**Background**

A specialist robot maker sells arms through dealers, who build them into cells that sort battery cells. These cells need a floor-mounted six-axis industrial robot arm with a gripper and a 3D camera. It lifts four prismatic battery cells at a time from a tray and carries them across the work cell. Dealers also fit tools of their own. About 400 arms are needed a year.

**Goals**

- Carry 20 kg, tool included, at a reach of 1,700 mm.
- Work all round the base: 180 degrees either way.
- Turn at 170 degrees/s or more on the three main axes, and 320 on the wrist's.
- Return to a taught position within 0.1 mm.
- Grip four cells of 100 x 26 x 110 mm and 0.56 kg, standing at a pitch of 50 mm, and report whether each is held.
- Drop neither cells nor arm when air or current fails. A fitter must then be able to free each joint by itself, and the arm must still know its position afterwards.

**Constraints**

- Tool face to ISO 9409-1-50-4-M6.
- Foot within 360 mm square, on a flat steel deck that is drilled to suit; connectors may stand out behind.
- No more than 250 kg with gripper and cells; lifted in by crane.
- Three-phase 400 V, 4.5 kW; air at 6 bar. Air and 24 V must also be available near the wrist for dealers' tools.
- Indoor factory air with dust and splashes: IP54 for the arm.
- Mechanical stops on the three main axes. The base's stop must hold a runaway at full speed, stretched out with full load.

# The design

**What the stretched arm asks**

The worst pose is the arm straight out and level with 20 kg. I set axis 2 130 mm ahead of axis 1, the lower arm at 750, the forearm 160 above axis 3 and 800 long to the wrist centre. That reaches 130 + 750 + √(800² + 160²) = 1,696 mm.

With estimated masses, the moment about axis 2 is 39 kg at 0.375 m, 24 at 0.85, 16 at 1.3, 2 at 1.6 and the load at 1.82: 95 kg m, or 935 N m. A 3 kW motor of 9.5 N m through 145 to 1 gives 1,378 before losses, and I rate the joint at 1,100. About axis 3 the same sum gives some 340 N m against 412. Each kilogram in the middle of the forearm costs 13 N m at the shoulder, so the housings from the elbow outward are aluminium. Turret and lower arm are ductile iron, the base cast iron.

**One arm, on one side**

A forked lower arm would load its bearings evenly. But motor 2 sits on its axis and ends 265 mm left of the middle, so a second leg would have to pass outside it. I put one arm on the right and let the reducer's own main bearing carry it.

The price is twist, because the arm's waist lies 175 mm beside the load. At the shoulder's peak of 3,000 N m, 3.2 times the moment at rest, the 62 kg beyond the waist pull with about 2 kN, hence 350 N m of torsion. An open channel with 7 mm walls would see about 100 MPa from that; a closed box sees 5. So the arm is a cored box, 116 x 55 at the waist with walls of 6 to 10. Taken as a rectangle its section modulus is 69,000 mm³, which gives 43 MPa of bending at that peak. Twelve M12 on a 124 circle hold it to the reducer: 3,000 / (12 x 0.062) = 4.0 kN of friction each, which needs 27 kN of preload.

**A full turn, and where it ends**

A motor on axis 1 would be simplest, but it would fill the middle, where the cables must rise. It stands beside the axis instead and drives a hollow cycloidal reducer through 24 and 88 teeth, 134.75 to 1 in all. The peak of 1,225 N m asks 9.1 N m of the motor. The reducer's main bearing allows 2,450 N m of tilt in service and 4,900 for a moment; I estimate 2,100 when the shoulder starts and 3,400 in an emergency stop. With the arm out over a corner of the foot, the latter puts 3,400 / (0.234 x √2) = 10.3 kN on the hardest-pulled M16 anchor.

A fixed post can't stop a full turn. With a 32 mm lug and a 20 mm post meeting at a radius of 139, 21 degrees are lost. So the lug pushes a dog that slides 28 mm either way on a rod, and then meets a steel sleeve. In a runaway the sleeve folds at an estimated 30 kN over up to 50 mm, and is then replaced. At 197 degrees/s the stretched arm and its load, 148 kg m² about axis 1, bring 870 J, the centre gear 105 and the motor's rotor about 140. For these 1,115 J 37 mm would do, but not if the motor still drives: 1,225 / 0.139 = 8.8 kN then push on, and the fold takes 1,115 / (30 - 8.8) = 53 mm, 3 more than there is. The sleeve is 77 long and its bracket 286, with ears notched above the rear lifting eyes; the sleeve must become longer, and the bracket with it, or get a thicker wall. Axis 2 draws 3,000 / 145 = 20.7 N m from the same motor, against 9.1 here, so motor 1 gets a smaller drive, which can't give more than those 1,225 N m. Shoulder and elbow meet polyurethane buffers.

**A short wrist**

The bend reducer is rated at 52 N m, so I allow 50 N m of load: 20 kg at 255 mm from axis 5. With motor 6 in line behind its reducer, the flange would move out by up to 100 mm and leave the load only 50. Instead both wrist motors lie across the forearm, with belts of 5 mm pitch to the wrist. One drives the bend reducer; the other turns a shaft through the opposite cheek and a pair of mitre gears. The flange then sits 105 from axis 5, and the load keeps 150. Slotted motor plates set the belts' tension.

Roll needs those same 50 N m at worst and has 66. Twist has 31, enough for 20 kg at 158 mm off its axis. Axes 4 to 6 use strain wave reducers, which are light for their torque.

**Holding the cells**

Suction on the lids would let go when the air fails. Each cell gets an air slide with two padded fingers, and a spring stretched by 27 mm at 0.8 N/mm: 22 N. At a friction of 0.6 two pads hold 26 N, against 5.5 of weight. Two catch bars swing under the row as a second guard. Part sensors and cylinder switches report the grip.

**Leads through turning joints**

The harness rises through a 42 mm bore in axis 1, twisting 180 degrees over 0.58 m between two glands. It climbs the outside of the lower arm and passes axis 4 through a 24 mm bore. About 0.62 m between clips at the shoulder and 0.64 at the elbow should keep its bends at 90 mm or more. It also feeds a plate on the forearm with two air ports and a 24 V socket. The gripper's own leads run outside in a conduit, so a dealer can take them off with the gripper.

**Building 400 a year**

Base, turret, lower arm, elbow, forearm, wrist housing and side covers are sand castings, which allow cored boxes without permanent dies and ask for draft, mostly 1.5 degrees. The seats of axis 2 in the turret, of axis 3 in the elbow and of axis 5 in the forearm are each machined in one holding. Round pieces are turned, spur gears hobbed, and flat covers and sheet brackets laser-cut. Motors, reducers, belts, mitre gears, bearings, seals, cylinders, valves and camera are bought.

Reducer 1 goes into the turret, the turret onto the base, then shoulder, lower arm and a bench-built elbow. The empty forearm is screwed to the neck through its side window before the wrist and its motors go in. A pin clocks each link on its reducer, and a key in two notches finds each zero. Grease inlets and outlets are reached from outside. Every motor has a brake; six buttons in the rear hatch, sunk in a guard plate, free one each on a separate 24 V feed through the signal socket, and a lithium cell keeps the encoders' count. With the mains off that feed would be dead, so the controller has a 24 V battery for it; its 4 Ah would hold even all six brakes, at 3 A, for over an hour.

Four M12 eyes stand on a 284 mm square. If only two of them carry, each takes 100 kg, against 340 straight up. The arm must be folded, so that its weight lies amid the eyes. Its centre of gravity still stands above them, so the neck must be strapped to the lifting frame. As a strap can be forgotten, the lifting points must move above that centre; whether turret or lower arm can carry them has to be worked out.

**Against the brief**

- 20 kg at 1,700 mm: met by calculation at the tool flange, which reaches 1,799 with the wrist straight. The wrist centre is 4 mm short. The full 20 kg must keep its centre within 255 mm of axis 5 however axis 6 turns, so at most 150 ahead of the flange, and within 158 of axis 6. At the first limit, with the wrist's own 2 kg, the bend axis has only about 1 N m in hand.
- 180 degrees either way: met, with about 1 degree left before the stop. With the gripper's conduit on, roll is limited to 90 and twist to 150.
- Speed: missed so far. It is set at 190 to 210 on the main axes and 360 to 410 on the wrist's, for which the motors must run at 4,400 to 6,000 rpm, while their power and torque imply a rated 3,000. Motors that are allowed those speeds have to be chosen, their torque there checked, and the joints' speeds tested.
- 0.1 mm: to be tested from one side. From opposite sides it would be missed: 0.24 mm of tooth play at a radius of 88, divided by 36.75, is 0.13 mm at full reach. So the controller ends each move of axis 1 slowly and from the same side. Coming from the other, it first runs 0.02 degrees past, which is 0.6 mm at full reach and takes up the play, at some cost in time.
- Four cells, held and reported: met by calculation; grip on real cells to be tested.
- Loss of air or current, release by hand, position kept: provided for, with the controller's battery for a release with the mains off; to be tested.
- Tool face: met, with a 63 mm register and four M6 on 50.
- Foot: met, 320 square and 338 over the lifting eyes.
- Mass: met by estimate, 200 kg. Crane lift: missed so far, as the centre of gravity stands above the eyes. Higher lifting points have to be worked out, and the lift then tested; until then only folded and strapped.
- 400 V, 4.5 kW: to be tested. The motors add up to 8.2 kW, so the controller slows the whole move where they would together draw more than the supply gives.
- Air at 6 bar, and air and 24 V near the wrist: met.
- IP54: to be tested.
- Stops: fitted on all three axes and to be tested. The base's misses a runaway by calculation: with the motor still driving, its sleeve takes 50 x (30 - 8.8) = 1,060 J against 1,115, so a stronger or longer one has to be drawn. That rests on the estimated 30 kN, which must be measured in a press: with 50 mm of fold, below 1,115 / 50 + 8.8 = 31.1 kN the stop would fail.

The model below doesn't have the higher lifting points, the faster motors and the better sleeve yet. Its release waits for all three, and for the sleeve's measured force.

design.py (build123d, millimetres) builds the pieces and their assembly, and ends with product, the parts list, where each made piece names the folder of its shop programs. Its other words: bodies: what moves as one, the first standing still; joins: how the copies of a body hold; joints: a tree, each at 0 in the pose drawn; stops: copies that meet at the end of a range; loops: pins that close a linkage; couples: gears, screws, belts and cables; followers: pushed along until they touch; springs: their two ends; cables: drawn only; order: each copy with the way it comes from, and how far; show: about six seconds of the product at work; stands: false if it is held, hung or bolted down; mounted: what a wall, door or bench holds; pushed: stays until it is moved on; part_of: the larger machine; yearly: how many are made in a year; spec: the ratings, loads, sizes and flows of such a product; drives: what moves each axis; tools: tool points with their payload; tolerances: datums, sizes and fits that matter, by piece. Part 1 of 5:

FILE: design.py
"""Six-axis handling arm, 20 kg at 1,700 mm, with a four-station gripper for battery cells."""
import math
from bisect import bisect
from functools import cache
from itertools import accumulate
from typing import NamedTuple

from build123d import *


# ---------------------------------------------------------------- axes
SHOULDER_X, SHOULDER_Z = 130, 435  # axis 2, ahead of axis 1 and above the floor
ARM_L = 750  # axis 2 to axis 3
ELBOW_RISE = 160  # axis 3 to axis 4
FOREARM_L = 800  # along axis 4 to the wrist centre
FLANGE_Z = -105  # wrist centre to the tool flange
SWING, ARM_LEAN, FOREARM_DIP = 27, 8, 22

# Link frames: x forward, y to the robot's left, z up. The base faces -y.
BASE = Location()
TURRET = Rot(0, 0, SWING - 90)
ARM = TURRET * Pos(SHOULDER_X, 0, SHOULDER_Z) * Rot(0, ARM_LEAN, 0)
ELBOW = ARM * Pos(0, 0, ARM_L) * Rot(0, FOREARM_DIP - ARM_LEAN, 0) * Pos(0, 0, ELBOW_RISE)  # on axis 4; the forearm's too
WRIST = ELBOW * Pos(FOREARM_L, 0, 0) * Rot(0, -FOREARM_DIP, 0)
TOOL = WRIST * Rot(0, 0, -SWING)

# ---------------------------------------------------------------- shop standards
DRAFT = 1.5  # on all castings
LEAD = 0.5  # lead-in chamfer of seats and spigots
PLAY = 0.04  # taken off a spigot that slips into an H7 seat
TIGHT = 0.02  # the interference of a bearing's ring
RAMP = 30
# Beside a pilot or a round dowel, the pin that clocks a piece is a diamond pin: it holds the angle, and lets their distance stray by 0.1 either way.
# Its head is wider than its shank, and lies in a blind hole, so that it can't walk out
DIAMOND_SHANK = {4: (3, 6), 5: (4, 8), 8: (6, 12)}  # for each head: diameter, length
NOTCH_W, NOTCH_DEPTH = 4, 3  # of the zero notches
PITCH = {3: 0.5, 4: 0.7, 5: 0.8, 6: 1, 8: 1.25, 10: 1.5, 12: 1.75, 16: 2, 20: 2.5}  # ISO 261, coarse
CLEARANCE = {3: 3.4, 4: 4.5, 5: 5.5, 6: 6.6, 8: 9, 10: 11, 12: 13.5, 16: 18}  # ISO 273
CAP_HEAD = {3: (5.5, 2.5), 4: (7, 3), 5: (8.5, 4), 6: (10, 5), 8: (13, 6), 10: (16, 8), 12: (18, 10), 16: (24, 14)}  # ISO 4762: head, key
SINK = {3: 6.5, 4: 8, 5: 10, 6: 11, 8: 15, 10: 18, 12: 20, 16: 32}  # counterbores and spot faces
KEY = {10: (3, 1.4), 12: (4, 1.8), 14: (5, 2.3), 19: (6, 2.8), 22: (6, 2.8)}  # DIN 6885: width, depth in the hub
UP, DOWN = (Align.CENTER, Align.CENTER, Align.MIN), (Align.CENTER, Align.CENTER, Align.MAX)
CUT = Mode.SUBTRACT


def facing(way, x=0, y=0, z=0):
    """The plane through (x, y, z) that looks along way. Its first axis is X, or Y if it looks along X."""
    normal = [float(way[0] + "1") * (axis == way[1]) for axis in "XYZ"]
    return Plane((x, y, z), x_dir=(0, 1, 0) if way[1] == "X" else (1, 0, 0), z_dir=normal)


def ring(pcd, count, start=0):
    return tuple((pcd / 2 * math.cos(a := math.radians(start + 360 * k / count)), pcd / 2 * math.sin(a)) for k in range(count))


def grid(us, vs):
    return tuple((u, v) for u in us for v in vs)


def both(size):
    return (-size, size)


class Holes(NamedTuple):
    """A pattern of holes that go down from face."""
    face: Plane
    spots: tuple
    d: float
    depth: float
    kind: str = "drill"  # or "ream", "tap", "tap through"
    sink: tuple = (0, 0)  # counterbore or spot face: diameter, depth
    pitch: float = 0

    @property
    def seats(self):
        """Where the heads bear."""
        return [self.face.location * Pos(u, v, -self.sink[1]) for u, v in self.spots]

    @property
    def drilled(self):
        """A blind thread is drilled two pitches deeper."""
        return self.depth + 2 * self.pitch if self.kind == "tap" else self.depth


def tapped(face, spots, m, depth, through=False, sink=(0, 0), pitch=0):
    return Holes(face, spots, m, depth, "tap through" if through else "tap", sink, pitch or PITCH[m])


def clear(face, spots, m, depth, sunk=0):
    return Holes(face, spots, CLEARANCE[m], depth, "drill", (SINK[m] * bool(sunk), sunk))


def drill(*patterns):
    """Cuts hole patterns into the part that is being built."""
    for holes in patterns:
        core = (holes.d - holes.pitch, holes.drilled) if holes.kind == "tap" else (0, 0)
        for d, depth in ((holes.d, holes.depth), holes.sink, core):
            if d:
                with Locations(*[holes.face.location * Pos(u, v) for u, v in holes.spots]):
                    Cylinder(d / 2, depth, align=DOWN, mode=CUT)


def outline(corners, plane=Plane.XY):
    """A face through corners (u, v), or (u, v, radius) where it is rounded."""
    face = Face(Wire.make_polygon([c[:2] for c in corners]))
    for u, v, radius in (c for c in corners if len(c) > 2):
        face = face.fillet_2d(radius, [face.vertices().sort_by_distance((u, v, 0))[0]])
    return plane * (face if face.normal_at().Z > 0 else -face)


def box_corners(u0, u1, v0, v1, radius):
    return [(u0, v0, radius), (u1, v0, radius), (u1, v1, radius), (u0, v1, radius)]


def lathe(profile, plane=Plane.XY, mode=Mode.ADD):
    """Revolves a profile of (radius, height) about the plane's normal."""
    section = outline(profile, Plane(plane.origin, x_dir=plane.x_dir, z_dir=-plane.y_dir))
    return revolve(section, Axis(plane.origin, plane.z_dir), mode=mode)


def mouth(cord=0):
    """Width and length of a seat's lead-in; an O-ring of that cord needs a wide and long one."""
    return (cord / 2, cord / 2 / math.tan(math.radians(RAMP))) if cord else (LEAD, LEAD)


def seat(face, *steps):
    """Bores stepped seats (diameter, depth, and the cord of an O-ring that enters) down from face, each with its lead-in."""
    profile, top = [(0, 0)], 0
    for d, depth, *cord in steps:
        wide, long = mouth(*cord)
        profile += [(d / 2 + wide, -top), (d / 2, -top - long), (d / 2, -depth)]
        top = depth
    lathe(profile + [(0, -top)], face, CUT)


# A gland anchors a harness: three screws draw a steel ring down on its face, which squeezes a rubber insert by 2 against the shoulder of its seat
GLAND_D, GLAND_SEAT, GLAND_SQUEEZE, GLAND_T, GLAND_TURN, HARNESS_BORE = 63, (48, 20), 2, 4, 47, 42
GLAND_SPOTS = ring(56, 3, GLAND_TURN)  # on the tower, a driver passes the shoulder ring
GLAND_HOLES = clear(facing("+Z", z=GLAND_T), GLAND_SPOTS, 3, GLAND_T)
CORD, CORD_GAP, CORD_ROOM = 2, 1.6, 2.8  # of the O-rings round the cable tubes and the grease ways
GREASE_WAY, PORT_RING = 6, 7  # the bores of a grease way and of its O-ring


def gland_threads(face):
    return tapped(face, GLAND_SPOTS, 3, 8)


def port_recess(face, spots):
    """For the O-ring where a grease way leaves a reducer's output."""
    return Holes(face, spots, GREASE_WAY, CORD_GAP, sink=(PORT_RING + 2 * CORD + 0.5, CORD_GAP))


class Notch(NamedTuple):
    """A slot along the face's first axis, open at its end. Each joint has one on either side; at the joint's zero a setting key drops into both."""
    face: Plane
    start: float
    end: float


def radial(face, angle, start, end):
    return Notch(Plane(face.location * Rot(0, 0, angle)), start, end)


def notch(*notches):
    for face, start, end in notches:
        with BuildSketch(face) as slot, Locations(((start + end) / 2, 0)):
            SlotCenterToCenter(end - start, NOTCH_W)
        extrude(slot.sketch, -NOTCH_DEPTH, mode=CUT)


def drafted(corners, plane, up, down, mode=Mode.ADD):
    """Draws an outline out of the parting plane to both sides, with draft."""
    for amount in (up, -down):
        if amount:
            extrude(outline(corners, plane) if amount > 0 else -outline(corners, plane), abs(amount), taper=DRAFT, mode=mode)


# ---------------------------------------------------------------- sculpted bodies
def section(x, y0, y1, high, n, slope):
    """The outline across X: y0 to y1 wide at the parting, high to each side of it. n: 2 is an ellipse, 6 nearly square."""
    y, half, edges = (y0 + y1) / 2, (y1 - y0) / 2, []
    lean = min(slope * high, 0.6 * half)
    turns = [k * math.pi / 400 for k in range(401)]
    rise = [math.sin(t) ** (2 / n) if 0 < k < 400 else 0 for k, t in enumerate(turns)]
    for z in (high, -high):
        fine = [Vector(x, y + (half - lean * r) * math.copysign(abs(math.cos(t)) ** (2 / n), math.cos(t)), z * r) for t, r in zip(turns, rise)]
        run = [0, *accumulate((b - a).length for a, b in zip(fine, fine[1:]))]
        spots = [(bisect(run, s := run[-1] * k / 12) - 1, s) for k in range(1, 12)]
        points = [fine[0], *(fine[i] + (fine[i + 1] - fine[i]) * ((s - run[i]) / (run[i + 1] - run[i])) for i, s in spots), fine[-1]]
        ways = [Vector(0, -lean, way * z).normalized() * (run[-1] / 12) for way in (1, -1)]
        edges.append(Edge.make_spline(points, ways, parameters=list(range(13)), scale=False))
    return Wire(edges)


def even(rows, count):
    """Rows at even steps, on curves that pass through the given ones and never overshoot them."""
    steps = [math.hypot(b[0] - a[0], max(abs(v - u) for u, v in zip(a[1:4], b[1:4]))) for a, b in zip(rows, rows[1:])]
    rates = [[(v - u) / h for u, v in zip(a, b)] for a, b, h in zip(rows, rows[1:], steps)]
    slopes = [rates[0], *([2 * p * q / (p + q) if p * q > 0 else 0 for p, q in zip(a, b)] for a, b in zip(rates, rates[1:])), rates[-1]]
    for i in range(count):
        s, k = i * sum(steps) / (count - 1), 0
        while k < len(steps) - 1 and s > steps[k]:
            s, k = s - steps[k], k + 1
        t, h = s / steps[k], steps[k]
        yield [(1 + 2 * t) * (1 - t) ** 2 * a + t * (1 - t) ** 2 * h * p + t * t * (3 - 2 * t) * b + t * t * (t - 1) * h * q for a, b, p, q in zip(rows[k], rows[k + 1], slopes[k], slopes[k + 1])]


def sculpt(rows, count, at=Plane.XY, draft=DRAFT):
    """A smooth solid along X through rows (x, y0, y1, half height, n), parted in the plane at."""
    return Solid.make_loft([at * section(*row, math.tan(math.radians(draft))) for row in even(rows, count)])


def barrel(centre, radius, way, stations):
    """Rows that close a link in a half round; stations are (angle from its widest place, y0, y1, n)."""
    return [(centre + way * radius * math.sin(math.radians(a)), y0, y1, radius * math.cos(math.radians(a)), n) for a, y0, y1, n in stations]


# ---------------------------------------------------------------- bought drives: catalogue sizes
class Motor(NamedTuple):
    """An AC servo with brake and absolute encoder. The flange's face is z = 0, the shaft points to +z, the plugs to +x."""
    name: str
    frame: float
    length: float
    flange: float
    pilot: tuple  # diameter, height
    pcd: float
    screw: int
    shaft: tuple  # diameter, length
    plug: float  # from the axis to the power plug's mouth
    seal: tuple  # that its nose takes when it stands in grease: shaft, outside, width
    grams: float

    @property
    def spots(self):
        return ring(self.pcd, 4, 45)


BIG_MOTOR = Motor("AC servo motor 130 square, 3 kW, 9.5 N m, 400 V, with 24 V brake and absolute encoder", 130, 190, 12, (110, 5), 145, 8, (22, 45), 132, (25, 40, 7), 10500)
MID_MOTOR = Motor("AC servo motor 100 square, 1.2 kW, 3.8 N m, 400 V, with 24 V brake and absolute encoder", 100, 180, 10, (95, 3), 115, 8, (19, 40), 76, (22, 35, 7), 5400)
SMALL_MOTOR = Motor("AC servo motor 60 square, 400 W, 1.27 N m, 400 V, with 24 V brake and absolute encoder", 60, 119, 7, (50, 3), 70, 5, (14, 26), 45.5, (17, 30, 7), 1500)
LEAST_MOTOR = Motor("AC servo motor 60 square, 200 W, 0.64 N m, 400 V, with 24 V brake and absolute encoder", 60, 100, 7, (50, 3), 70, 5, (14, 26), 45.5, (17, 30, 7), 1150)


class Reducer(NamedTuple):
    """A closed reducer on its own main bearing. The flange seats on z = 0 and the output looks to +z."""
    name: str
    ratio: float
    flange: tuple  # diameter, from, to
    bolts: tuple  # circle, count, thread
    case: tuple  # diameter, from, to
    output: tuple  # diameter, from, to
    threads: tuple  # circle, count, thread, depth
    room: tuple  # inside the output: diameter, to, bore beyond
    shaft: tuple  # the input: (diameter, from, to) of each step
    bore: tuple  # of the input: diameter, depth from its outer end
    groove: tuple  # for the O-ring on the case: height, cord
    rows: tuple  # the main bearing, sunk half in the case and half in the output: its square section, and where each row begins
    dowel: tuple  # the output's hole for the pin that clocks the link: diameter, depth
    grams: tuple  # case, a bearing row, output, input
    journals: tuple = ()  # where the input's two ball bearings begin, if it is overhung
    nose: tuple = ()  # of the case, round them: diameter, from, to
    port: tuple = ()  # where grease that has passed the discs and the main bearing leaves the output
    sunk: float = 0  # the heads of the flange's screws

    @property
    def bolt_spots(self):
        return ring(*self.bolts[:2], 180 / self.bolts[1])

    @property
    def flange_holes(self):
        _, z0, z1 = self.flange
        return clear(Plane.XY.offset(z1), self.bolt_spots, self.bolts[2], z1 - z0, self.sunk)

    @property
    def output_spots(self):
        return ring(*self.threads[:2], 180 / self.threads[1])

    def dowel_hole(self, face, depth):
        """For the pin's shank: on the circle of the output's threads, between two of them."""
        circle, count = self.threads[:2]
        return Holes(face, ring(circle, 1, 360 * (count // 2) / count), DIAMOND_SHANK[self.dowel[0]][0], depth, "ream")

    @property
    def pin_head_hole(self):
        return self.dowel_hole(Plane.XY.offset(self.output[2]), self.dowel[1])._replace(d=self.dowel[0])

    def case_seat(self, depth):
        return self.case[0], depth, self.groove[1]


INPUT_BEARING = 12, 24, 6  # 6901
DRAIN_ANGLE = 40  # of the grease outlet of axis 1, about the base
# Unit 1 is the size 100, whose ball bearings allow 2,450 N m of tilt in service and 4,900 for a moment. At full reach with 20 kg the arm tilts it with 1,060 at rest,
# with 2,100 when the shoulder starts at 8 rad/s2, and with 3,400 in an emergency stop at the shoulder's peak torque.
REDUCER_1 = Reducer("cycloidal reducer, hollow two-stage unit 100, 36.75 to 1, 980 N m", 36.75, (250, 0, 20), (228, 14, 10), (199, -28, 38), (170, -21, 42),
                    (132, 9, 12, 22), (77, 16, 56), ((76, -34, 15),), (56, 49), (-10, 3), (15, 20, -16), (8, 10), (8400, 860, 8600, 780), port=ring(132, 1, -DRAIN_ANGLE), sunk=10.5)
REDUCER_2 = Reducer("cycloidal reducer, two-stage unit 125, 145 to 1, 1225 N m", 145, (228, 0, 12), (208, 18, 8), (186, -40, 22), (160, -32, 27),
                    (124, 12, 12, 24), (29, 1, 0), ((45, -115, -55), (28, -55, 0)), (22, 39), (-10, 3), (13, 6, -29), (8, 10), (5100, 480, 7000, 700), port=ring(82, 1, 60))
REDUCER_3 = Reducer("cycloidal reducer, two-stage unit 42, 141 to 1, 412 N m", 141, (166, 0, 10), (152, 16, 6), (136, -32, 20), (112, -26, 25),
                    (84, 8, 10, 18), (23, 1, 0), ((35, -121.5, -60), (22, -60, 0)), (19, 37.5), (-8, 2), (10, 7, -23), (8, 10), (2430, 230, 3030, 350), port=ring(62, 1, 90))
# Units 4 to 6 run on crossed rollers. Those of unit 4 bear 1,400 N m at rest, and the elbow's peak torque tilts them with 630; those of unit 6 bear 200, and get 75.
REDUCER_4 = Reducer("strain wave reducer, gear-driven hollow-shaft unit, size 32, ratio 50, 76 N m rated", 50, (147, 0, 11), (132, 12, 5), (115, -32, 22), (97, -24, 25),
                    (72, 12, 5, 13), (92, -8, 45), ((54, -40, -33), (44, -33, -22), (91, -22, -10), (44, -10, 24)), (36, 64), (-8, 2), (12, -1), (5, 6), (1950, 280, 870, 750))
REDUCER_5 = Reducer("strain wave reducer, high-torque unit 20 with input shaft, sealed and greased for life, 100 to 1, 52 N m", 100, (94, -7, 0), (85, 8, 4), (76, -7, 15), (62, -3, 19),
                    (48, 8, 5, 10), (58, 4.5, 0), ((12, -29, 0), (57, 0, 4), (12, 4, 11)), (0, 0), (4, 1.5), (7, 6.5), (5, 4.5), (400, 65, 260, 145), (-6.5, 5), (30, -7, -0.5))
REDUCER_6 = Reducer("strain wave reducer, high-torque unit 17 with input shaft, 100 to 1, 31 N m", 100, (84, 0, 16), (72, 8, 4), (60, -14, 22), (53, -9, 26),
                    (43, 8, 4, 8), (49, 4, 0), ((10, -58, -43.5), (12, -43.5, -8), (48, -8, 2)), (0, 0), (-6, 1.5), (7, 7), (4, 5), (420, 55, 170, 110), (-41, -16), (32, -42, -13))

# ---------------------------------------------------------------- base
FOOT, FOOT_T, FOOT_R = 320, 20, 18
BASE_TOP, BASE_DECK, BASE_CEILING = 170, 153, 132
TURRET_SEAT = 192  # on the case flange of reducer 1, which is the band under the drum
BASE_TOP_R = 110
BASE_SKIN = [(0, 5), (130, 5), (130, FOOT_T), (122, FOOT_T + 1, 6), (113, 110, 300), (BASE_TOP_R, BASE_TOP), (103, BASE_TOP), (102.4, BASE_DECK, 2), (0, BASE_DECK)]
BASE_ROOM = [(0, 0), (112, 0), (102, BASE_CEILING, 10), (0, BASE_CEILING)]
BOX_W, BOX_Y, BOX_TOP, BOX_WALL = 184, 290, 122, 9  # connector box at the rear
HATCH_Y = 241  # beyond the sweep of the turret
BOX_WINDOW = box_corners(-68, 68, 30, 98, 8)
BOX_HATCH = box_corners(-69, 69, HATCH_Y - 31, HATCH_Y + 31, 6)
STOP_DECK, STOP_BOSS, STOP_LAND = 142, box_corners(-66, 66, 84, 196, 10), box_corners(-80, 80, 114, 208, 10)  # under the stop of axis 1
STOP_SPOTS, STOP_DOWEL_SPOTS, STOP_DOWEL = grid(both(48), (144, 178)), grid(both(24), [156]), (12, 28)
SWING_TUBE_D = 50
SWING_FACE_RING, ROLL_FACE_RING = 62, 48
CARRIER_DEPTH = BASE_DECK - TURRET_SEAT + REDUCER_1.output[2]
BASE_SEAT = facing("+Z", z=BASE_DECK), (REDUCER_1.output[0], CARRIER_DEPTH), (SWING_FACE_RING + 2 * CORD, CARRIER_DEPTH + CORD_GAP)
BASE_TUBE_SEAT = facing("-Z", z=BASE_CEILING), (84, 2), (SWING_TUBE_D + 2 * CORD_GAP, 2 + CORD_ROOM), (SWING_TUBE_D, BASE_DECK - BASE_CEILING)
# The robot is lifted by all four eyes, folded so that its weight lies amid them: axes 1 to 6 at 35, -40, 80, 0, 0 and 0. The slings run in the rings' planes
# to a spreader frame of 1,200 x 284, and the neck is strapped to the frame against tipping
EYE_M, EYE_L, EYE_H = 12, 20.5, 53  # DIN 580: thread, its length, height; the size follows from the load, so that one pair bears the whole robot
EYE_COLLAR, EYE_RING = (30, 4.5, 10), (30, 54)  # diameter, height of its rim, of its cone; inside, outside
EYE_SHIM = 12.5, 30, 0.5  # picked so that the tight eye's ring lies along x, clear of the anchor screw
EYE_PAD_D, EYE_PAD_H = 33, 4  # as cast; it keeps the thread's tip above the sole
EYE_PAD_TOP = FOOT_T + EYE_PAD_H
EYE_XY, ANCHOR_XY = FOOT / 2 - FOOT_R, 117  # a driver on the anchor screw passes the ring
ANCHOR_HOLES = clear(facing("+Z", z=FOOT_T), grid(both(ANCHOR_XY), both(ANCHOR_XY)), 16, FOOT_T, 1.5)
EYE_HOLES = tapped(facing("+Z", z=EYE_PAD_TOP), grid(both(EYE_XY), both(EYE_XY)), EYE_M, EYE_PAD_TOP, True, (EYE_PAD_D + 3, 2))
FOOT_DOWEL_HOLES = Holes(facing("-Z"), grid(both(142), both(60)), 8, FOOT_T + 1, "ream")
CARRIER_HOLES = clear(facing("-Z", z=BASE_CEILING), REDUCER_1.output_spots, REDUCER_1.threads[2], BASE_DECK - BASE_CEILING, 2)
CARRIER_DOWEL_HOLE = REDUCER_1.dowel_hole(CARRIER_HOLES.face, BASE_DECK - BASE_CEILING)
DECK_TOOLING_HOLES = Holes(facing("+Z", z=BASE_DECK), ring(128, 3), 6, BASE_DECK - BASE_CEILING)  # hold it on the mill
TUBE_SPOTS = ring(68, 4, 45)
BASE_TUBE_HOLES = tapped(facing("-Z", z=BASE_CEILING + 2), TUBE_SPOTS, 5, 10)
EARTH_HOLE = tapped(facing("+Z", z=FOOT_T - 8), ((58, HATCH_Y - 6),), 5, FOOT_T - 8, True, (15, 1.5))  # under the hatch
BASE_GLAND = facing("+Y", 0, 134, 64), GLAND_SEAT  # in the wall between box and cone
BASE_HARNESS_HOLE = Holes(BASE_GLAND[0], ((0, 0),), HARNESS_BORE, 34)
GLAND_STOCK = 3
STOP_HOLES = tapped(facing("+Z", z=STOP_DECK), STOP_SPOTS, 10, 20)
STOP_DOWEL_HOLES = Holes(STOP_HOLES.face, STOP_DOWEL_SPOTS, STOP_DOWEL[0], STOP_DOWEL[1] / 2 + 1, "ream")
DRAIN_Z, DRAIN_R = 141, 113  # spent grease comes down through the reducer, and out through the deck
BASE_PORT = port_recess(facing("+Z", z=BASE_DECK - CARRIER_DEPTH), [(u, -v) for u, v in REDUCER_1.port])._replace(depth=BASE_DECK - CARRIER_DEPTH - DRAIN_Z + 1)
SWING_OUTLET_HOLE = tapped(Plane(Rot(0, 0, DRAIN_ANGLE) * facing("+X", DRAIN_R, 0, DRAIN_Z).location), ((0, 0),), 10, 14, sink=(15, 4), pitch=1)
SWING_OUTLET_WAY = Holes(SWING_OUTLET_HOLE.face, ((0, 0),), GREASE_WAY, DRAIN_R - REDUCER_1.threads[0] / 2 + 4)
BASE_NOTCH = radial(facing("+Z", z=BASE_TOP), 180, 104, 114)
PANEL_SPOTS = grid((-78, 0, 78), (-21, -107))
BASE_PANEL_HOLES = tapped(facing("+Y", y=BOX_Y), PANEL_SPOTS, 5, 10)
HATCH_SPOTS = grid(both(77), (HATCH_Y - 24, HATCH_Y + 24))
BASE_HATCH_HOLES = tapped(facing("+Z", z=BOX_TOP), HATCH_SPOTS, 4, BOX_WALL, True)
HATCH_LAND = box_corners(-87, 87, HATCH_Y - 40, HATCH_Y + 40, 8)


def stop_boss(corners, bottom, top, radius):
    """A block behind the cone, as far as it lies outside that radius."""
    with BuildPart() as boss:
        drafted(corners, facing("+Z", z=bottom), top - bottom, 0)
        Cylinder(radius, BASE_TOP, align=UP, mode=CUT)
    return boss.part


@cache
def base_skin():
    with BuildPart() as skin:
        drafted(box_corners(-FOOT / 2, FOOT / 2, -FOOT / 2, FOOT / 2, FOOT_R), Plane.XY, FOOT_T, 0)
        with Locations(facing("+Z", z=FOOT_T)), Locations(*EYE_HOLES.spots):
            Cone(EYE_PAD_D / 2, EYE_PAD_D / 2 - EYE_PAD_H * math.tan(math.radians(DRAFT)), EYE_PAD_H, align=UP)
        lathe(BASE_SKIN)
        drafted(box_corners(-BOX_W / 2 - 3, BOX_W / 2 + 3, 40, BOX_Y + 6, 8), Plane.XY, BOX_TOP + 2, 0)
        add(stop_boss(STOP_BOSS, BOX_TOP, STOP_DECK + 2, BASE_TOP_R - 6))
    return skin.part


@cache
def base_rooms():
    with BuildPart() as cone:
        lathe(BASE_ROOM)
    with BuildPart() as box:
        extrude(outline(box_corners(-BOX_W / 2 + BOX_WALL, BOX_W / 2 - BOX_WALL, FOOT_T - 8, BOX_TOP - BOX_WALL, 8), facing("-Y", y=BOX_Y - 15)), BOX_Y - 65)
        lathe([(0, 0), (122, 0), (BASE_TOP_R, BASE_TOP), (0, BASE_TOP)], mode=CUT)  # the cone's wall runs on through the box
        with Locations(BASE_GLAND[0].offset(GLAND_STOCK)):
            Cylinder(GLAND_D / 2 + 0.5, 40, align=DOWN, mode=CUT)
        extrude(outline(BOX_WINDOW, facing("-Y", y=BOX_Y + 30)), 50)
        extrude(outline(BOX_HATCH, facing("+Z", z=BOX_TOP - 20)), 45)
    return cone.part, box.part


def make_base():
    with BuildPart() as base:
        add(base_skin())
        add(base_rooms(), mode=CUT)
        split(bisect_by=facing("+Y", y=BOX_Y), keep=Keep.BOTTOM)
        extrude(outline(HATCH_LAND, facing("+Z", z=BOX_TOP)), 5, mode=CUT)
        extrude(outline(STOP_LAND, STOP_HOLES.face), 5, mode=CUT)
        with Locations(BASE_GLAND[0]):
            Cylinder(GLAND_D / 2 + 1, GLAND_STOCK + 1, align=UP, mode=CUT)
        for bores in (BASE_SEAT, BASE_TUBE_SEAT, BASE_GLAND):
            seat(*bores)
        drill(ANCHOR_HOLES, EYE_HOLES, FOOT_DOWEL_HOLES, DECK_TOOLING_HOLES, CARRIER_HOLES, CARRIER_DOWEL_HOLE, BASE_TUBE_HOLES,
              BASE_HARNESS_HOLE, gland_threads(BASE_GLAND[0]), EARTH_HOLE, BASE_PANEL_HOLES, BASE_HATCH_HOLES, STOP_HOLES, STOP_DOWEL_HOLES,
              BASE_PORT, SWING_OUTLET_HOLE, SWING_OUTLET_WAY)
        notch(BASE_NOTCH)
    return base.part


# ---------------------------------------------------------------- turret
DRUM_R, DRUM_TOP, GEAR_CEILING, GEAR_ROOM_R = 125, 277, 250, 96.5
RING_R, RING_FACE, RING_BACK = 116, -48, 15  # the shoulder ring
MOTOR_2_Y, MOTOR_1_Z = 75, 270
SWING_MODULE, SWING_PINION, SWING_GEAR = 2, 24, 88
MOTOR_1_ANGLE = 135
MOTOR_1_XY = ring(SWING_MODULE * (SWING_PINION + SWING_GEAR), 1, MOTOR_1_ANGLE)[0]
MOTOR_1_FACE = Plane(Pos(*MOTOR_1_XY, MOTOR_1_Z) * Rot(0, 0, MOTOR_1_ANGLE - 90))
SHELF = [(-172, -9, 20), (-169, 88, 12), (-88, 169, 12), (-70, 169, 12), (10, 89, 12), (14, 0), (-90, -70)]  # carries motor 1
SHELF_BOTTOM = 246
PINION_HOUSE = [(-126, 0), (-123, 100, 30), (-100, 124, 30), (-20, 124, 20), (-10, 0)]
SUPPORT = [(38, 255), (90, 212), (129, 212, 6), (134, 270, 60), (214, 366, 10), (130, 420), (42, 385, 10)]  # carries the ring; x, z
SUPPORT_POCKETS = [  # outline, floor
    ([(53, 286, 6), (125, 286, 6), (152, 316, 5), (104, 324, 20), (53, 354, 5)], -25), ([(50, 283, 6), (126, 283, 6), (194, 362, 5), (50, 362, 5)], RING_BACK + 1)]
BUFFER_X, BUFFER_Y, BUFFER_Z, BUFFER_D, BUFFER_H = 142, -78, 290, 36, 30
BUFFER_LUG = [(94, 240), (128, 240, 8), (BUFFER_X + 22, 272, 6), (BUFFER_X + 22, BUFFER_Z + 4, 4), (94, BUFFER_Z + 4)]
LUG_BOTTOM, SWING_LUG_W, FLANGE_ROOM = 173, 32, DRUM_R + 2  # the lug is milled below, and inside to clear the reducer's flange
SWING_LUG = [(120, LUG_BOTTOM - 3), (150, LUG_BOTTOM - 3), (150, 208, 6), (128, 226), (120, 226)]  # meets the stop dog; x, z
SHOULDER_AXIS = facing("-Y", SHOULDER_X, 0, SHOULDER_Z)
SHOULDER_RING = [(0, -MOTOR_2_Y), (65, -MOTOR_2_Y), (67, -RING_BACK, 6), (RING_R - 0.4, -RING_BACK, 5), (RING_R, 0), (RING_R - 1.3, -RING_FACE), (0, -RING_FACE)]
PILOT_2_L = 14
SHOULDER_ROOM = [(0, -110), (52, -110), (52, PILOT_2_L - MOTOR_2_Y), (56.5, PILOT_2_L - MOTOR_2_Y, 1), (56.5, 2, 4), (90, 2, 3), (90, 90), (0, 90)]
GEAR_ROOM = [(0, 150), (GEAR_ROOM_R, 150), (GEAR_ROOM_R, 224), (104, 226, 3), (104, GEAR_CEILING, 6), (29, GEAR_CEILING), (29, 310), (0, 310)]
PINION_ROOM = [(0, 210), (10, 210, 2), (11, 218.5), (33, 218.5, 4), (33, 310), (0, 310)]
TURRET_SWING_SEAT = Plane(Rot(0, 0, MOTOR_1_ANGLE) * facing("-Z", z=TURRET_SEAT).location), REDUCER_1.case_seat(30)  # the pinion stands between two of its screws
TURRET_SEAL_SEAT = facing("-Z", z=GEAR_CEILING), (72, 11), (69, 14), (64, DRUM_TOP + 2 - GEAR_CEILING)  # the seal, and behind it the harness tower
TURRET_REDUCER_SEAT = facing("-Y", SHOULDER_X, RING_FACE, SHOULDER_Z), REDUCER_2.case_seat(42)
TURRET_MOTOR_2_SEAT = facing("+Y", SHOULDER_X, MOTOR_2_Y, SHOULDER_Z), (BIG_MOTOR.pilot[0], PILOT_2_L + 1)  # goes right through, to be cut in line with the reducer's seat
TURRET_MOTOR_1_SEAT = MOTOR_1_FACE, (BIG_MOTOR.pilot[0], 7)
MOTOR_1_LAND = box_corners(-67, 67, -67, 75, 10)
TURRET_CASE_HOLES = tapped(TURRET_SWING_SEAT[0], REDUCER_1.bolt_spots, REDUCER_1.bolts[2], 18)
TURRET_RING_HOLES = tapped(TURRET_REDUCER_SEAT[0], REDUCER_2.bolt_spots, 8, 21)
TURRET_MOTOR_2_HOLES = tapped(TURRET_MOTOR_2_SEAT[0], BIG_MOTOR.spots, 8, 21)
TURRET_MOTOR_1_HOLES = tapped(MOTOR_1_FACE, BIG_MOTOR.spots, 8, 15)
BUFFER_HOLE = tapped(facing("+Z", z=BUFFER_Z + 5), ((BUFFER_X, BUFFER_Y),), 20, 30, sink=(38, 5))
# Grease goes in on the motor's side of each reducer, and comes out on the side of its output.
SHOULDER_PLUG_ANGLE = 68
SHOULDER_PLUG_HOLE = tapped(Plane(Pos(SHOULDER_X, -3, SHOULDER_Z) * Rot(0, SHOULDER_PLUG_ANGLE, 0) * Pos(0, 0, RING_R + 1)), ((0, 0),), 10, 30, True, (15, 4), 1)
SWING_PLUG_HOLE = tapped(facing("+Y", 22, DRUM_R, 236), ((0, 0),), 10, 26, True, (15, 4.5), 1)
GUIDE_ANGLE = -128
TURRET_GUIDE_HOLE = tapped(Plane(Rot(0, 0, GUIDE_ANGLE) * facing("+X", DRUM_R + 1, 0, 226).location), ((0, 0),), 6, 16, sink=(20, 2))  # for the conduit's slide ring
TURRET_SPARE_HOLE = tapped(Plane(Pos(SHOULDER_X, -17, SHOULDER_Z) * Rot(0, -21, 0) * Pos(0, 0, RING_R - 0.4)), ((0, 0),), 4, 8)  # a blanked thread for the user's cable holders
TURRET_NOTCHES = radial(facing("-Z", z=TURRET_SEAT), 90, 120, 129), radial(TURRET_REDUCER_SEAT[0], 0, 110, 120)
TURRET_STAY_HOLES = tapped(facing("+Z", z=DRUM_TOP - 4), grid([-50], (-60, -84)), 6, 14)
STAY_LAND = box_corners(-76, -32, -102, -42, 11)
SEALING_PLUG = 6, 8  # closes a grease hole that first held the casting on the mill: diameter, length
TURRET_GREASE_HOLES = Holes(facing("+Z", z=DRUM_TOP), ((-78, -24), (8, -76), (46, 62)), SEALING_PLUG[0], DRUM_TOP - GEAR_CEILING, "ream")


@cache
def turret_skin():
    roof = lambda bottom: [(0, bottom), (200, bottom + 5), (200, DRUM_TOP - 5), (0, DRUM_TOP), (-200, DRUM_TOP - 5), (-200, bottom + 5)]
    with BuildPart() as shelf:
        extrude(outline(SHELF, facing("+Z", z=SHELF_BOTTOM)), 40)
        extrude(outline(roof(SHELF_BOTTOM), Plane.YZ), 200, both=True, mode=Mode.INTERSECT)
    with BuildPart() as house:
        extrude(outline(PINION_HOUSE, facing("+Z", z=190)), 70)
        extrude(outline(roof(202), Plane.YZ), 200, both=True, mode=Mode.INTERSECT)
    with BuildPart() as skin:
        lathe([(0, TURRET_SEAT), (DRUM_R, TURRET_SEAT), (DRUM_R, DRUM_TOP + 1, 12), (0, DRUM_TOP + 1)])
        extrude(outline(roof(100), Plane.YZ), 200, both=True, mode=Mode.INTERSECT)
        add([shelf.part, house.part])
        lathe(SHOULDER_RING, SHOULDER_AXIS)
        drafted(SUPPORT, Plane.XZ, -RING_FACE - 3, 46)
        drafted(BUFFER_LUG, Plane.XZ, -BUFFER_Y + 22, 0)
        drafted(SWING_LUG, Plane.XZ, SWING_LUG_W / 2, SWING_LUG_W / 2)
        with Locations(*[facing("+Y", SHOULDER_X, 10, SHOULDER_Z).location * Pos(u, v) for u, v in BIG_MOTOR.spots]):
            Cone(15, 13, MOTOR_2_Y - 10, align=UP)  # ribs under the motor's screws
    return skin.part


@cache
def turret_rooms():
    with BuildPart() as gears:
        lathe(GEAR_ROOM)
        lathe(PINION_ROOM, facing("+Z", *MOTOR_1_XY))
    with BuildPart() as shoulder:
        lathe(SHOULDER_ROOM, SHOULDER_AXIS)
    with BuildPart() as pockets:
        for corners, floor in SUPPORT_POCKETS:
            extrude(outline(corners, facing("-Y", y=MOTOR_2_Y)), MOTOR_2_Y - floor, taper=1)
    return gears.part, shoulder.part, pockets.part


def make_turret():
    with BuildPart() as turret:
        add(turret_skin())
        add(turret_rooms(), mode=CUT)
        with Locations((0, 0, TURRET_SEAT)):
            Cylinder(FLANGE_ROOM, REDUCER_1.flange[2], align=DOWN, mode=CUT)
        split(bisect_by=Plane.XY.offset(LUG_BOTTOM))
        extrude(outline(MOTOR_1_LAND, MOTOR_1_FACE), 12, mode=CUT)
        extrude(outline(STAY_LAND, TURRET_STAY_HOLES.face), 6, mode=CUT)
        for bores in (TURRET_SWING_SEAT, TURRET_SEAL_SEAT, TURRET_REDUCER_SEAT, TURRET_MOTOR_2_SEAT, TURRET_MOTOR_1_SEAT):
            seat(*bores)
        drill(TURRET_CASE_HOLES, TURRET_RING_HOLES, TURRET_MOTOR_2_HOLES, TURRET_MOTOR_1_HOLES, BUFFER_HOLE, TURRET_STAY_HOLES, TURRET_GREASE_HOLES,
              SHOULDER_PLUG_HOLE, SWING_PLUG_HOLE, TURRET_GUIDE_HOLE, TURRET_SPARE_HOLE)
        notch(*TURRET_NOTCHES)
    return turret.part


# ---------------------------------------------------------------- lower arm
ARM_PARTING = Plane((0, 0, 0), x_dir=(0, 0, 1), z_dir=(-1, 0, 0))
SHOULDER_FACE, ELBOW_FACE = -72, -100  # the arm's faces toward its reducers
ELBOW_RING_FACE = -78
ARM_ROWS = [  # height, outer face, inner face, half width, fullness
    *barrel(0, 102, -1, [(83, -118, -56, 7), (68, -121, -56, 7), (50, -129, -56, 7), (32, -139, -56, 7), (15, -149, -56, 7), (0, -157, -56, 7)]),
    (45, -170, -58, 99, 7), (90, -180, -74, 91, 7), (135, -188, -108, 81, 6.5), (190, -194, -131, 71, 6), (320, -202, -146, 61, 6), (480, -203, -148, 58, 6),
    (580, -200, -144, 60, 6), (640, -196, -134, 65, 6), (695, -191, -100, 74, 6.5),
    *barrel(ARM_L, 79, 1, [(0, -180, -86, 7), (20, -171, -86, 7), (40, -160, -86, 7), (60, -149, -86, 7), (81, -141, -86, 7)])]
ARM_ROOM_ROWS = [(55, -160, -104, 50, 3), (110, -175, -112, 62, 3.5), (150, -182, -127, 64, 4.5), (200, -187, -141, 60, 5.5), (320, -195, -154, 52, 6), (480, -196, -156, 49, 6),
                 (580, -193, -152, 51, 5.5), (640, -188, -143, 52, 4.5), (715, -176, -128, 34, 3)]  # as full as the skin at the waist, for an even wall there
ARM_HUBS = [  # height, face, collar radius, flare, pocket diameter, its floor, core hole, reducer
    (0, SHOULDER_FACE, 97, 18, 158, -96, 60, REDUCER_2), (ARM_L, ELBOW_FACE, 74, 12, 112, -120, 44, REDUCER_3)]
ARM_CORE_HOLE = 330, 36  # in the inner face: height, diameter
SHOULDER_STOPS = -107, 157
SHOULDER_LUGS = [  # meet the buffer flat on, along 20 of its height: outline, and how far it reaches back and forward
    ([(24, -108), (72, -108, 4), (72, -73, 3), (24, -73, 3)], 132, 0), ([(88, -116), (138, -116), (138, -73, 3), (88, -73)], 24, 28)]
ELBOW_LUGS = [(box_corners(ARM_L - 112, ARM_L - 70, -140, -101, 3), 14, 17.5), (box_corners(ARM_L - 36, ARM_L - 7, -142, -101, 3), 114, 0)]
ARM_PADS = [(175, -199), (530, -206)]  # harness and conduit are clipped outside, so that the box stays closed: height, face
ARM_SEATS = [(facing("+Y", 0, face, z), (reducer.output[0], 3)) for z, face, *_, reducer in ARM_HUBS]
ARM_HUB_HOLES = [clear(facing("-Y", 0, floor, z), reducer.output_spots, reducer.threads[2], face - floor, 2) for z, face, *_, floor, _, reducer in ARM_HUBS]
ARM_DOWEL_HOLES = [reducer.dowel_hole(facing("-Y", 0, floor, z), face - floor) for z, face, *_, floor, _, reducer in ARM_HUBS]
ARM_NOTCHES = radial(ARM_SEATS[0][0], 0, 90, 104), radial(ARM_SEATS[1][0], -90, 67, 81)
POCKET_FLOOR = ARM_HUB_HOLES[0].face
ARM_EARTH_HOLE = tapped(POCKET_FLOOR, ((-27, -31),), 5, 14, sink=(15, 2))
ARM_OUTLET_HOLES = [tapped(holes.face, hub[-1].port, 10, 11, sink=(15, 1.5), pitch=1) for holes, hub in zip(ARM_HUB_HOLES, ARM_HUBS)]  # for the spent grease of shoulder and elbow
ARM_OUTLET_WAYS = [Holes(holes.face, hub[-1].port, GREASE_WAY, holes.depth) for holes, hub in zip(ARM_HUB_HOLES, ARM_HUBS)]
ARM_PORTS = [port_recess(face.offset(-depth), [(u, -v) for u, v in hub[-1].port]) for (face, (_, depth)), hub in zip(ARM_SEATS, ARM_HUBS)]
ARM_JACK_HOLES = [tapped(facing("-Y", 0, floor, z), ring(hole + 14, 2), 6, face - floor, True) for z, face, *_, floor, hole, _ in ARM_HUBS]  # to press it off its reducers
ARM_CLAMP_HOLES = [tapped(facing("-Y", 0, face - 3, z), ((0, 0),), 6, 24, True, (24, 3)) for z, face in ARM_PADS]


def shoulder_lug(corners, back, front, stop):
    """Its face stands plumb against the buffer when the arm is at that stop, and its tip clears the buffer's seat."""
    way = math.copysign(1, stop)
    with BuildPart() as lug:
        drafted(corners, ARM_PARTING, back, front)
        for face in (Plane((BUFFER_X - SHOULDER_X + way * BUFFER_D / 2, 0, 0), z_dir=(way, 0, 0)), Plane.XY.offset(BUFFER_Z + 6 - SHOULDER_Z)):
            split(bisect_by=Plane(Rot(0, -stop, 0) * face.location))
    return lug.part


@cache
def arm_skin(stock=0):
    with BuildPart() as skin:
        add(sculpt(ARM_ROWS, 52, ARM_PARTING))
        for z, face, collar, flare, *_ in ARM_HUBS:  # each end is turned down to a collar
            lathe([(0, stock), (collar, stock), (collar, -flare - 10, flare), (collar + 70, -flare - 14), (collar + 70, 40), (0, 40)], facing("+Y", 0, face, z), CUT)
        add([shoulder_lug(*lug, stop) for lug, stop in zip(SHOULDER_LUGS, SHOULDER_STOPS)])
        for corners, back, front in ELBOW_LUGS:
            drafted(corners, ARM_PARTING, back, front)
        for z, face in ARM_PADS:
            drafted(box_corners(z - 14, z + 14, face - 2, face + 14, 3), ARM_PARTING, 15, 15)
    return skin.part


@cache
def arm_room():
    with BuildPart() as room:
        add(sculpt(ARM_ROOM_ROWS, 22, ARM_PARTING, 0))
        for z, face, _, _, pocket, floor, hole, _ in ARM_HUBS:
            lathe([(0, -230), (pocket / 2, -230), (pocket / 2, floor, 4), (hole / 2, floor), (hole / 2, face + 35), (0, face + 35)], facing("+Y", z=z))
        with Locations(facing("+Y", 0, -170, ARM_CORE_HOLE[0])):
            Cylinder(ARM_CORE_HOLE[1] / 2, 60, align=UP)
    return room.part


def make_lower_arm():
    with BuildPart() as arm:
        add(arm_skin())
        add(arm_room(), mode=CUT)
        for bores in ARM_SEATS:
            seat(*bores)
        drill(*ARM_HUB_HOLES, *ARM_DOWEL_HOLES, *ARM_JACK_HOLES, *ARM_CLAMP_HOLES, *ARM_OUTLET_HOLES, *ARM_OUTLET_WAYS, *ARM_PORTS, ARM_EARTH_HOLE)
        notch(*ARM_NOTCHES)
    return arm.part


# ---------------------------------------------------------------- elbow housing
ELBOW_PARTING = Plane.XZ
ELBOW_REAR, ELBOW_FRONT, ELBOW_TOP, ELBOW_HUB_R, MOTOR_3_Y = 20, 252, 136, 85, 48
MOTOR_4_X, BULKHEAD = 180, 12
ROLL_MODULE, ROLL_PINION, ROLL_GEAR = 1, 44, 66
MOTOR_4_Z = ROLL_MODULE * (ROLL_PINION + ROLL_GEAR) / 2
ELBOW_ROWS = [(8, -68, 122, 62, 5), (60, -68, 126, 64, 5), (160, -68, 126, 64, 5), (184, -66, 122, 64, 4.5), (202, -64, 106, 64, 3.6), (222, -62, 89, 63, 2.8), (248, -60, 73, 60, 2.2)]  # x, bottom, top, half width, fullness
ELBOW_BARREL = [(0, 24), (60, 24), (77, 34, 20), (80, ELBOW_FRONT), (0, ELBOW_FRONT)]
ELBOW_WEB = [(-20, -130), (40, -228), (222, -72, 20), (222, -30), (30, -30)]  # joins hub and barrel; x, z
ELBOW_LUG = [(60, -158), (116, -158, 5), (116, -110, 5), (60, -110)]  # carries the elbow's buffer
ELBOW_BUFFER, ELBOW_BUFFER_SPOT = (30, 40), ring(200, 1, 16)  # diameter and height; about axis 3
ELBOW_COLLAR = box_corners(42, 160, 100, ELBOW_TOP + 4, 4)  # round the top hatch
ELBOW_ROOM = box_corners(-56, 56, -58, 117, 22)  # y, z
ELBOW_WINDOW = box_corners(-47, 47, -48, 106, 12)  # at the rear
ELBOW_HATCH = box_corners(60, 142, -32, 32, 8)
ELBOW_WEB_ROOM = [(70, -40), (72, -98, 8), (96, -166, 6), (172, -102, 8), (172, -40)]
ELBOW_INLET, INLET_D = facing("+Y", 118, 86, -14), 40  # the harness comes in here
ELBOW_AXIS = facing("-Y", z=-ELBOW_RISE)
ELBOW_HUB = [(0, -MOTOR_3_Y), (70, -MOTOR_3_Y), (ELBOW_HUB_R - 1, -30, 8), (ELBOW_HUB_R, 0), (ELBOW_HUB_R - 2, -ELBOW_RING_FACE), (0, -ELBOW_RING_FACE)]
PILOT_3_L = 26
ELBOW_HUB_ROOM = [(0, -80), (44.5, -80), (44.5, PILOT_3_L - MOTOR_3_Y), (66, PILOT_3_L - MOTOR_3_Y, 10), (65, 115), (0, 115)]
ROLL_ROOM = [(0, MOTOR_4_X + BULKHEAD), (66, MOTOR_4_X + BULKHEAD, 6), (66, 222, 6), (54.5, 228), (54.5, 300), (0, 300)]
MOTOR_4_FACE = facing("-X", MOTOR_4_X, 0, MOTOR_4_Z)
ELBOW_REDUCER_3_SEAT = facing("-Y", 0, ELBOW_RING_FACE, -ELBOW_RISE), REDUCER_3.case_seat(34)
ELBOW_MOTOR_3_SEAT = facing("+Y", 0, MOTOR_3_Y, -ELBOW_RISE), (MID_MOTOR.pilot[0], PILOT_3_L + 1)  # goes right through, to be cut in line with the reducer's seat
ELBOW_REDUCER_4_SEAT = facing("+X", ELBOW_FRONT), REDUCER_4.case_seat(34)
ELBOW_MOTOR_4_SEAT = MOTOR_4_FACE, (SMALL_MOTOR.pilot[0], BULKHEAD + 1)
ELBOW_SEAL_SEAT = facing("+X", MOTOR_4_X + BULKHEAD), (42, 9), (33, BULKHEAD + 3)
ELBOW_INLET_SEAT = ELBOW_INLET, GLAND_SEAT
MOTOR_4_LAND, ELBOW_REAR_LAND = box_corners(-32, 32, -32, 32, 6), box_corners(-70, 70, -130, 71, 1)
ELBOW_RING_HOLES = tapped(ELBOW_REDUCER_3_SEAT[0], REDUCER_3.bolt_spots, 6, 17)

ELBOW_MOTOR_3_HOLES = tapped(ELBOW_MOTOR_3_SEAT[0], MID_MOTOR.spots, 8, 17)
ELBOW_FRONT_HOLES = tapped(ELBOW_REDUCER_4_SEAT[0], REDUCER_4.bolt_spots, 5, 16)
ELBOW_MOTOR_4_HOLES = tapped(MOTOR_4_FACE, SMALL_MOTOR.spots, 5, 11)
BELL_LAND, ELBOW_BELL_HOLES = box_corners(-27, 27, -32, 31, 6), tapped(facing("-X", MOTOR_4_X), grid(both(19), [22]), 4, 7)  # for the bell mouth
REAR_SPOTS = grid(both(54), (-75, 20)) + grid([0], (-114, 57))
ELBOW_REAR_HOLES = tapped(facing("-X", ELBOW_REAR), REAR_SPOTS, 4, 9)
LID_SPOTS = grid((52, 150), both(38))
ELBOW_LID_HOLES = tapped(facing("+Z", z=ELBOW_TOP), LID_SPOTS, 4, 11)
WEB_SLOPE = 139
ELBOW_CLAMP_HOLE = tapped(Plane(Pos(159, 20, -128) * Rot(0, WEB_SLOPE, 0)), ((0, 0),), 6, 14, True, (20, 2))
ELBOW_GREASE_HOLES = Holes(facing("-X", MOTOR_4_X - 2), grid(both(34), (-2, 28)), SEALING_PLUG[0], BULKHEAD + 2, "ream")
ELBOW_PLUG_HOLE = tapped(facing("-X", -ELBOW_HUB_R - 1, 0, -ELBOW_RISE), ((0, 0),), 10, 22, True, (15, 4), 1)
ROLL_PLUG_HOLE = tapped(facing("+Y", 208, 81), ((0, 0),), 10, 17, True, (15, 4), 1)
ROLL_OUTLET_HOLE = ROLL_PLUG_HOLE._replace(face=facing("-Y", 208, -81))
ELBOW_LUG_HOLE = tapped(ELBOW_REDUCER_3_SEAT[0], ELBOW_BUFFER_SPOT, 16, 28)
ELBOW_NOTCHES = radial(ELBOW_REDUCER_3_SEAT[0], 90, 80, 88), radial(ELBOW_REDUCER_4_SEAT[0], 90, 76, 84)


@cache
def elbow_skin():
    with BuildPart() as skin:
        add(sculpt(ELBOW_ROWS, 22, ELBOW_PARTING))
        lathe(ELBOW_BARREL, facing("+X"))
        lathe(ELBOW_HUB, ELBOW_AXIS)
        drafted(ELBOW_WEB, ELBOW_PARTING, 44, 44)
        drafted(ELBOW_LUG, ELBOW_PARTING, -ELBOW_RING_FACE, 0)
        drafted(ELBOW_COLLAR, ELBOW_PARTING, 47, 47)
        with Locations(ELBOW_INLET):
            Cone(35, 33, 40, align=DOWN)
    return skin.part


@cache
def elbow_rooms():
    with BuildPart() as room:
        extrude(outline(ELBOW_ROOM, facing("+X", ELBOW_REAR + 14)), MOTOR_4_X - ELBOW_REAR - 16)
        extrude(outline(ELBOW_WINDOW, facing("+X", -25)), 70)
        extrude(outline(ELBOW_HATCH, facing("+Z", z=100)), 70)
        extrude(outline(ELBOW_WEB_ROOM, ELBOW_PARTING), 36, both=True)
        with Locations(ELBOW_INLET):
            Cylinder(INLET_D / 2 - 2, 80)
    with BuildPart() as gears:
        lathe(ROLL_ROOM, facing("+X"))
        lathe([(0, MOTOR_4_X + BULKHEAD), (28, MOTOR_4_X + BULKHEAD, 2), (28, 215, 4), (0, 215)], facing("+X", z=MOTOR_4_Z))
    with BuildPart() as hub:
        lathe(ELBOW_HUB_ROOM, ELBOW_AXIS)
    return room.part, gears.part, hub.part


def make_elbow_housing():
    with BuildPart() as elbow:
        add(elbow_skin())
        add(elbow_rooms(), mode=CUT)
        extrude(outline(ELBOW_REAR_LAND, ELBOW_REAR_HOLES.face), 15, mode=CUT)
        split(bisect_by=facing("+Z", z=ELBOW_TOP), keep=Keep.BOTTOM)
        extrude(outline(MOTOR_4_LAND, MOTOR_4_FACE), 3, mode=CUT)
        extrude(outline(BELL_LAND, ELBOW_BELL_HOLES.face), 3, mode=CUT)
        for bores in (ELBOW_REDUCER_3_SEAT, ELBOW_MOTOR_3_SEAT, ELBOW_REDUCER_4_SEAT, ELBOW_MOTOR_4_SEAT, ELBOW_SEAL_SEAT, ELBOW_INLET_SEAT):
            seat(*bores)
        drill(ELBOW_RING_HOLES, ELBOW_MOTOR_3_HOLES, ELBOW_FRONT_HOLES, ELBOW_MOTOR_4_HOLES, ELBOW_REAR_HOLES, ELBOW_LID_HOLES, ELBOW_CLAMP_HOLE, ELBOW_LUG_HOLE, ELBOW_GREASE_HOLES,
              ELBOW_PLUG_HOLE, ROLL_PLUG_HOLE, ROLL_OUTLET_HOLE, ELBOW_BELL_HOLES, gland_threads(ELBOW_INLET))
        notch(*ELBOW_NOTCHES)
    return elbow.part


# ---------------------------------------------------------------- forearm, its covers and the wrist housing
NECK_REAR, NECK_FRONT = 295, 365
SIDE, LEDGE, CHEEK_SEAT, FORK_R = 64, 54, 50, 58  # from the middle: the covers' faces, the motor plates' and the flanges' seats
THROAT_X, THROAT, BOSS_FACE, BOSS_R = 716, 46, -36, 54
FOREARM_ROWS = [(NECK_FRONT - 4, -63, 63, 63, 2), (375, -64, 64, 63, 2.05), (400, -70, 70, 63, 2.3), (430, -75, 75, 63, 3), (480, -80, 80, 62, 4.5), (560, -80, 80, 61.5, 7), (700, -80, 80, 60, 9),
                *barrel(FOREARM_L, FORK_R, 1, [(a, -80, 80, 10) for a in (0, 15, 30, 45, 60, 72, 83)])]
FOREARM_FLANGE, FOREARM_CORE, FLANGE_FACE = 15, 48, (87, 3)  # at the neck: its thickness, its cored hole, and the diameter and stock of its inner face
FOREARM_ROOM_ROWS = [(NECK_FRONT + FOREARM_FLANGE + FLANGE_FACE[1], -45, 45, 45, 2), (410, -46, 46, 52, 2.4), (460, -45, 45, 55, 4), (560, -44, 44, 54, 6), (THROAT_X - 10, -44, 44, 53, 6)]
MOTOR_5_X, MOTOR_6_X = 525, 625  # for belts of 650 and 450
FOREARM_WINDOW = box_corners(470, 672, -33, 33, 8)  # through both sides
FOREARM_RECESS = box_corners(466, 676, -44, 44, 11)
PAD_Z = 64
FOREARM_PADS = [(486, 18, 72), (597, 46, 92), (680, 18, 72)]  # under the top plates: x, length, width
SERVICE_WINDOW = box_corners(FOREARM_PADS[1][0] - 13, FOREARM_PADS[1][0] + 13, -34, 34, 6)
COVER_LINE = [(402, 0), (408, 18), (432, 37), (482, 51), (560, 56), (680, 57), (FOREARM_L, 56)]  # half the outline; a half round ends it
COVER_STEPS = [(0, 0), (5, 0.4), (17, 13), (21, 23)]  # height, inset
COVER_ROOM_STEPS = [(-4, 10.5), (11, 13), (17, 25)]
COVER_SPOTS = ((409, 0), (FOREARM_L + 51.5, 0)) + grid([438], both(32)) + grid([545, 668], both(50.5)) + grid([FOREARM_L - 12], both(50))
COVER_BOSS_R = 8  # inside the cover, round each counterbore
PLATE_SPOTS = grid(both(30), both(38))  # of a motor plate
FOREARM_NECK_SEAT = facing("-X", NECK_FRONT), (54, FOREARM_FLANGE + FLANGE_FACE[1] + 1)
FOREARM_CHEEK_SEATS = [(facing(way, FOREARM_L, y), (REDUCER_5.flange[0] + 1, SIDE - floor), REDUCER_5.case_seat(SIDE + BOSS_FACE + 1))
                       for way, y, floor in (("-Y", -SIDE, CHEEK_SEAT), ("+Y", SIDE, LEDGE))]  # bored in line from the right
NECK_SPOTS = ring(70, 6, 30)
FOREARM_NECK_HOLES = clear(facing("+X", NECK_FRONT + FOREARM_FLANGE), NECK_SPOTS, 8, FOREARM_FLANGE)
NECK_DOWEL = 5, 12  # one at each end of the neck
FOREARM_DOWEL_HOLE = Holes(FOREARM_NECK_SEAT[0], ring(106, 1, 90), NECK_DOWEL[0], NECK_DOWEL[1] / 2 + 1, "ream")
FOREARM_COVER_HOLES = [tapped(facing(way, y=y), COVER_SPOTS, 4, 9) for way, y in (("-Y", -SIDE), ("+Y", SIDE))]
FOREARM_PLATE_HOLES = [tapped(facing(way, x, y), PLATE_SPOTS, 4, 9) for way, x, y in (("-Y", MOTOR_5_X, -LEDGE), ("+Y", MOTOR_6_X, LEDGE))]
FOREARM_CHEEK_HOLES = [tapped(facing(way, FOREARM_L, y), REDUCER_5.bolt_spots, 4, 15, True) for way, y in (("-Y", -CHEEK_SEAT), ("+Y", LEDGE))]
PAD_SPOTS, SERVICE_SPOTS = grid([0], both(26)), grid(both(17), both(40))
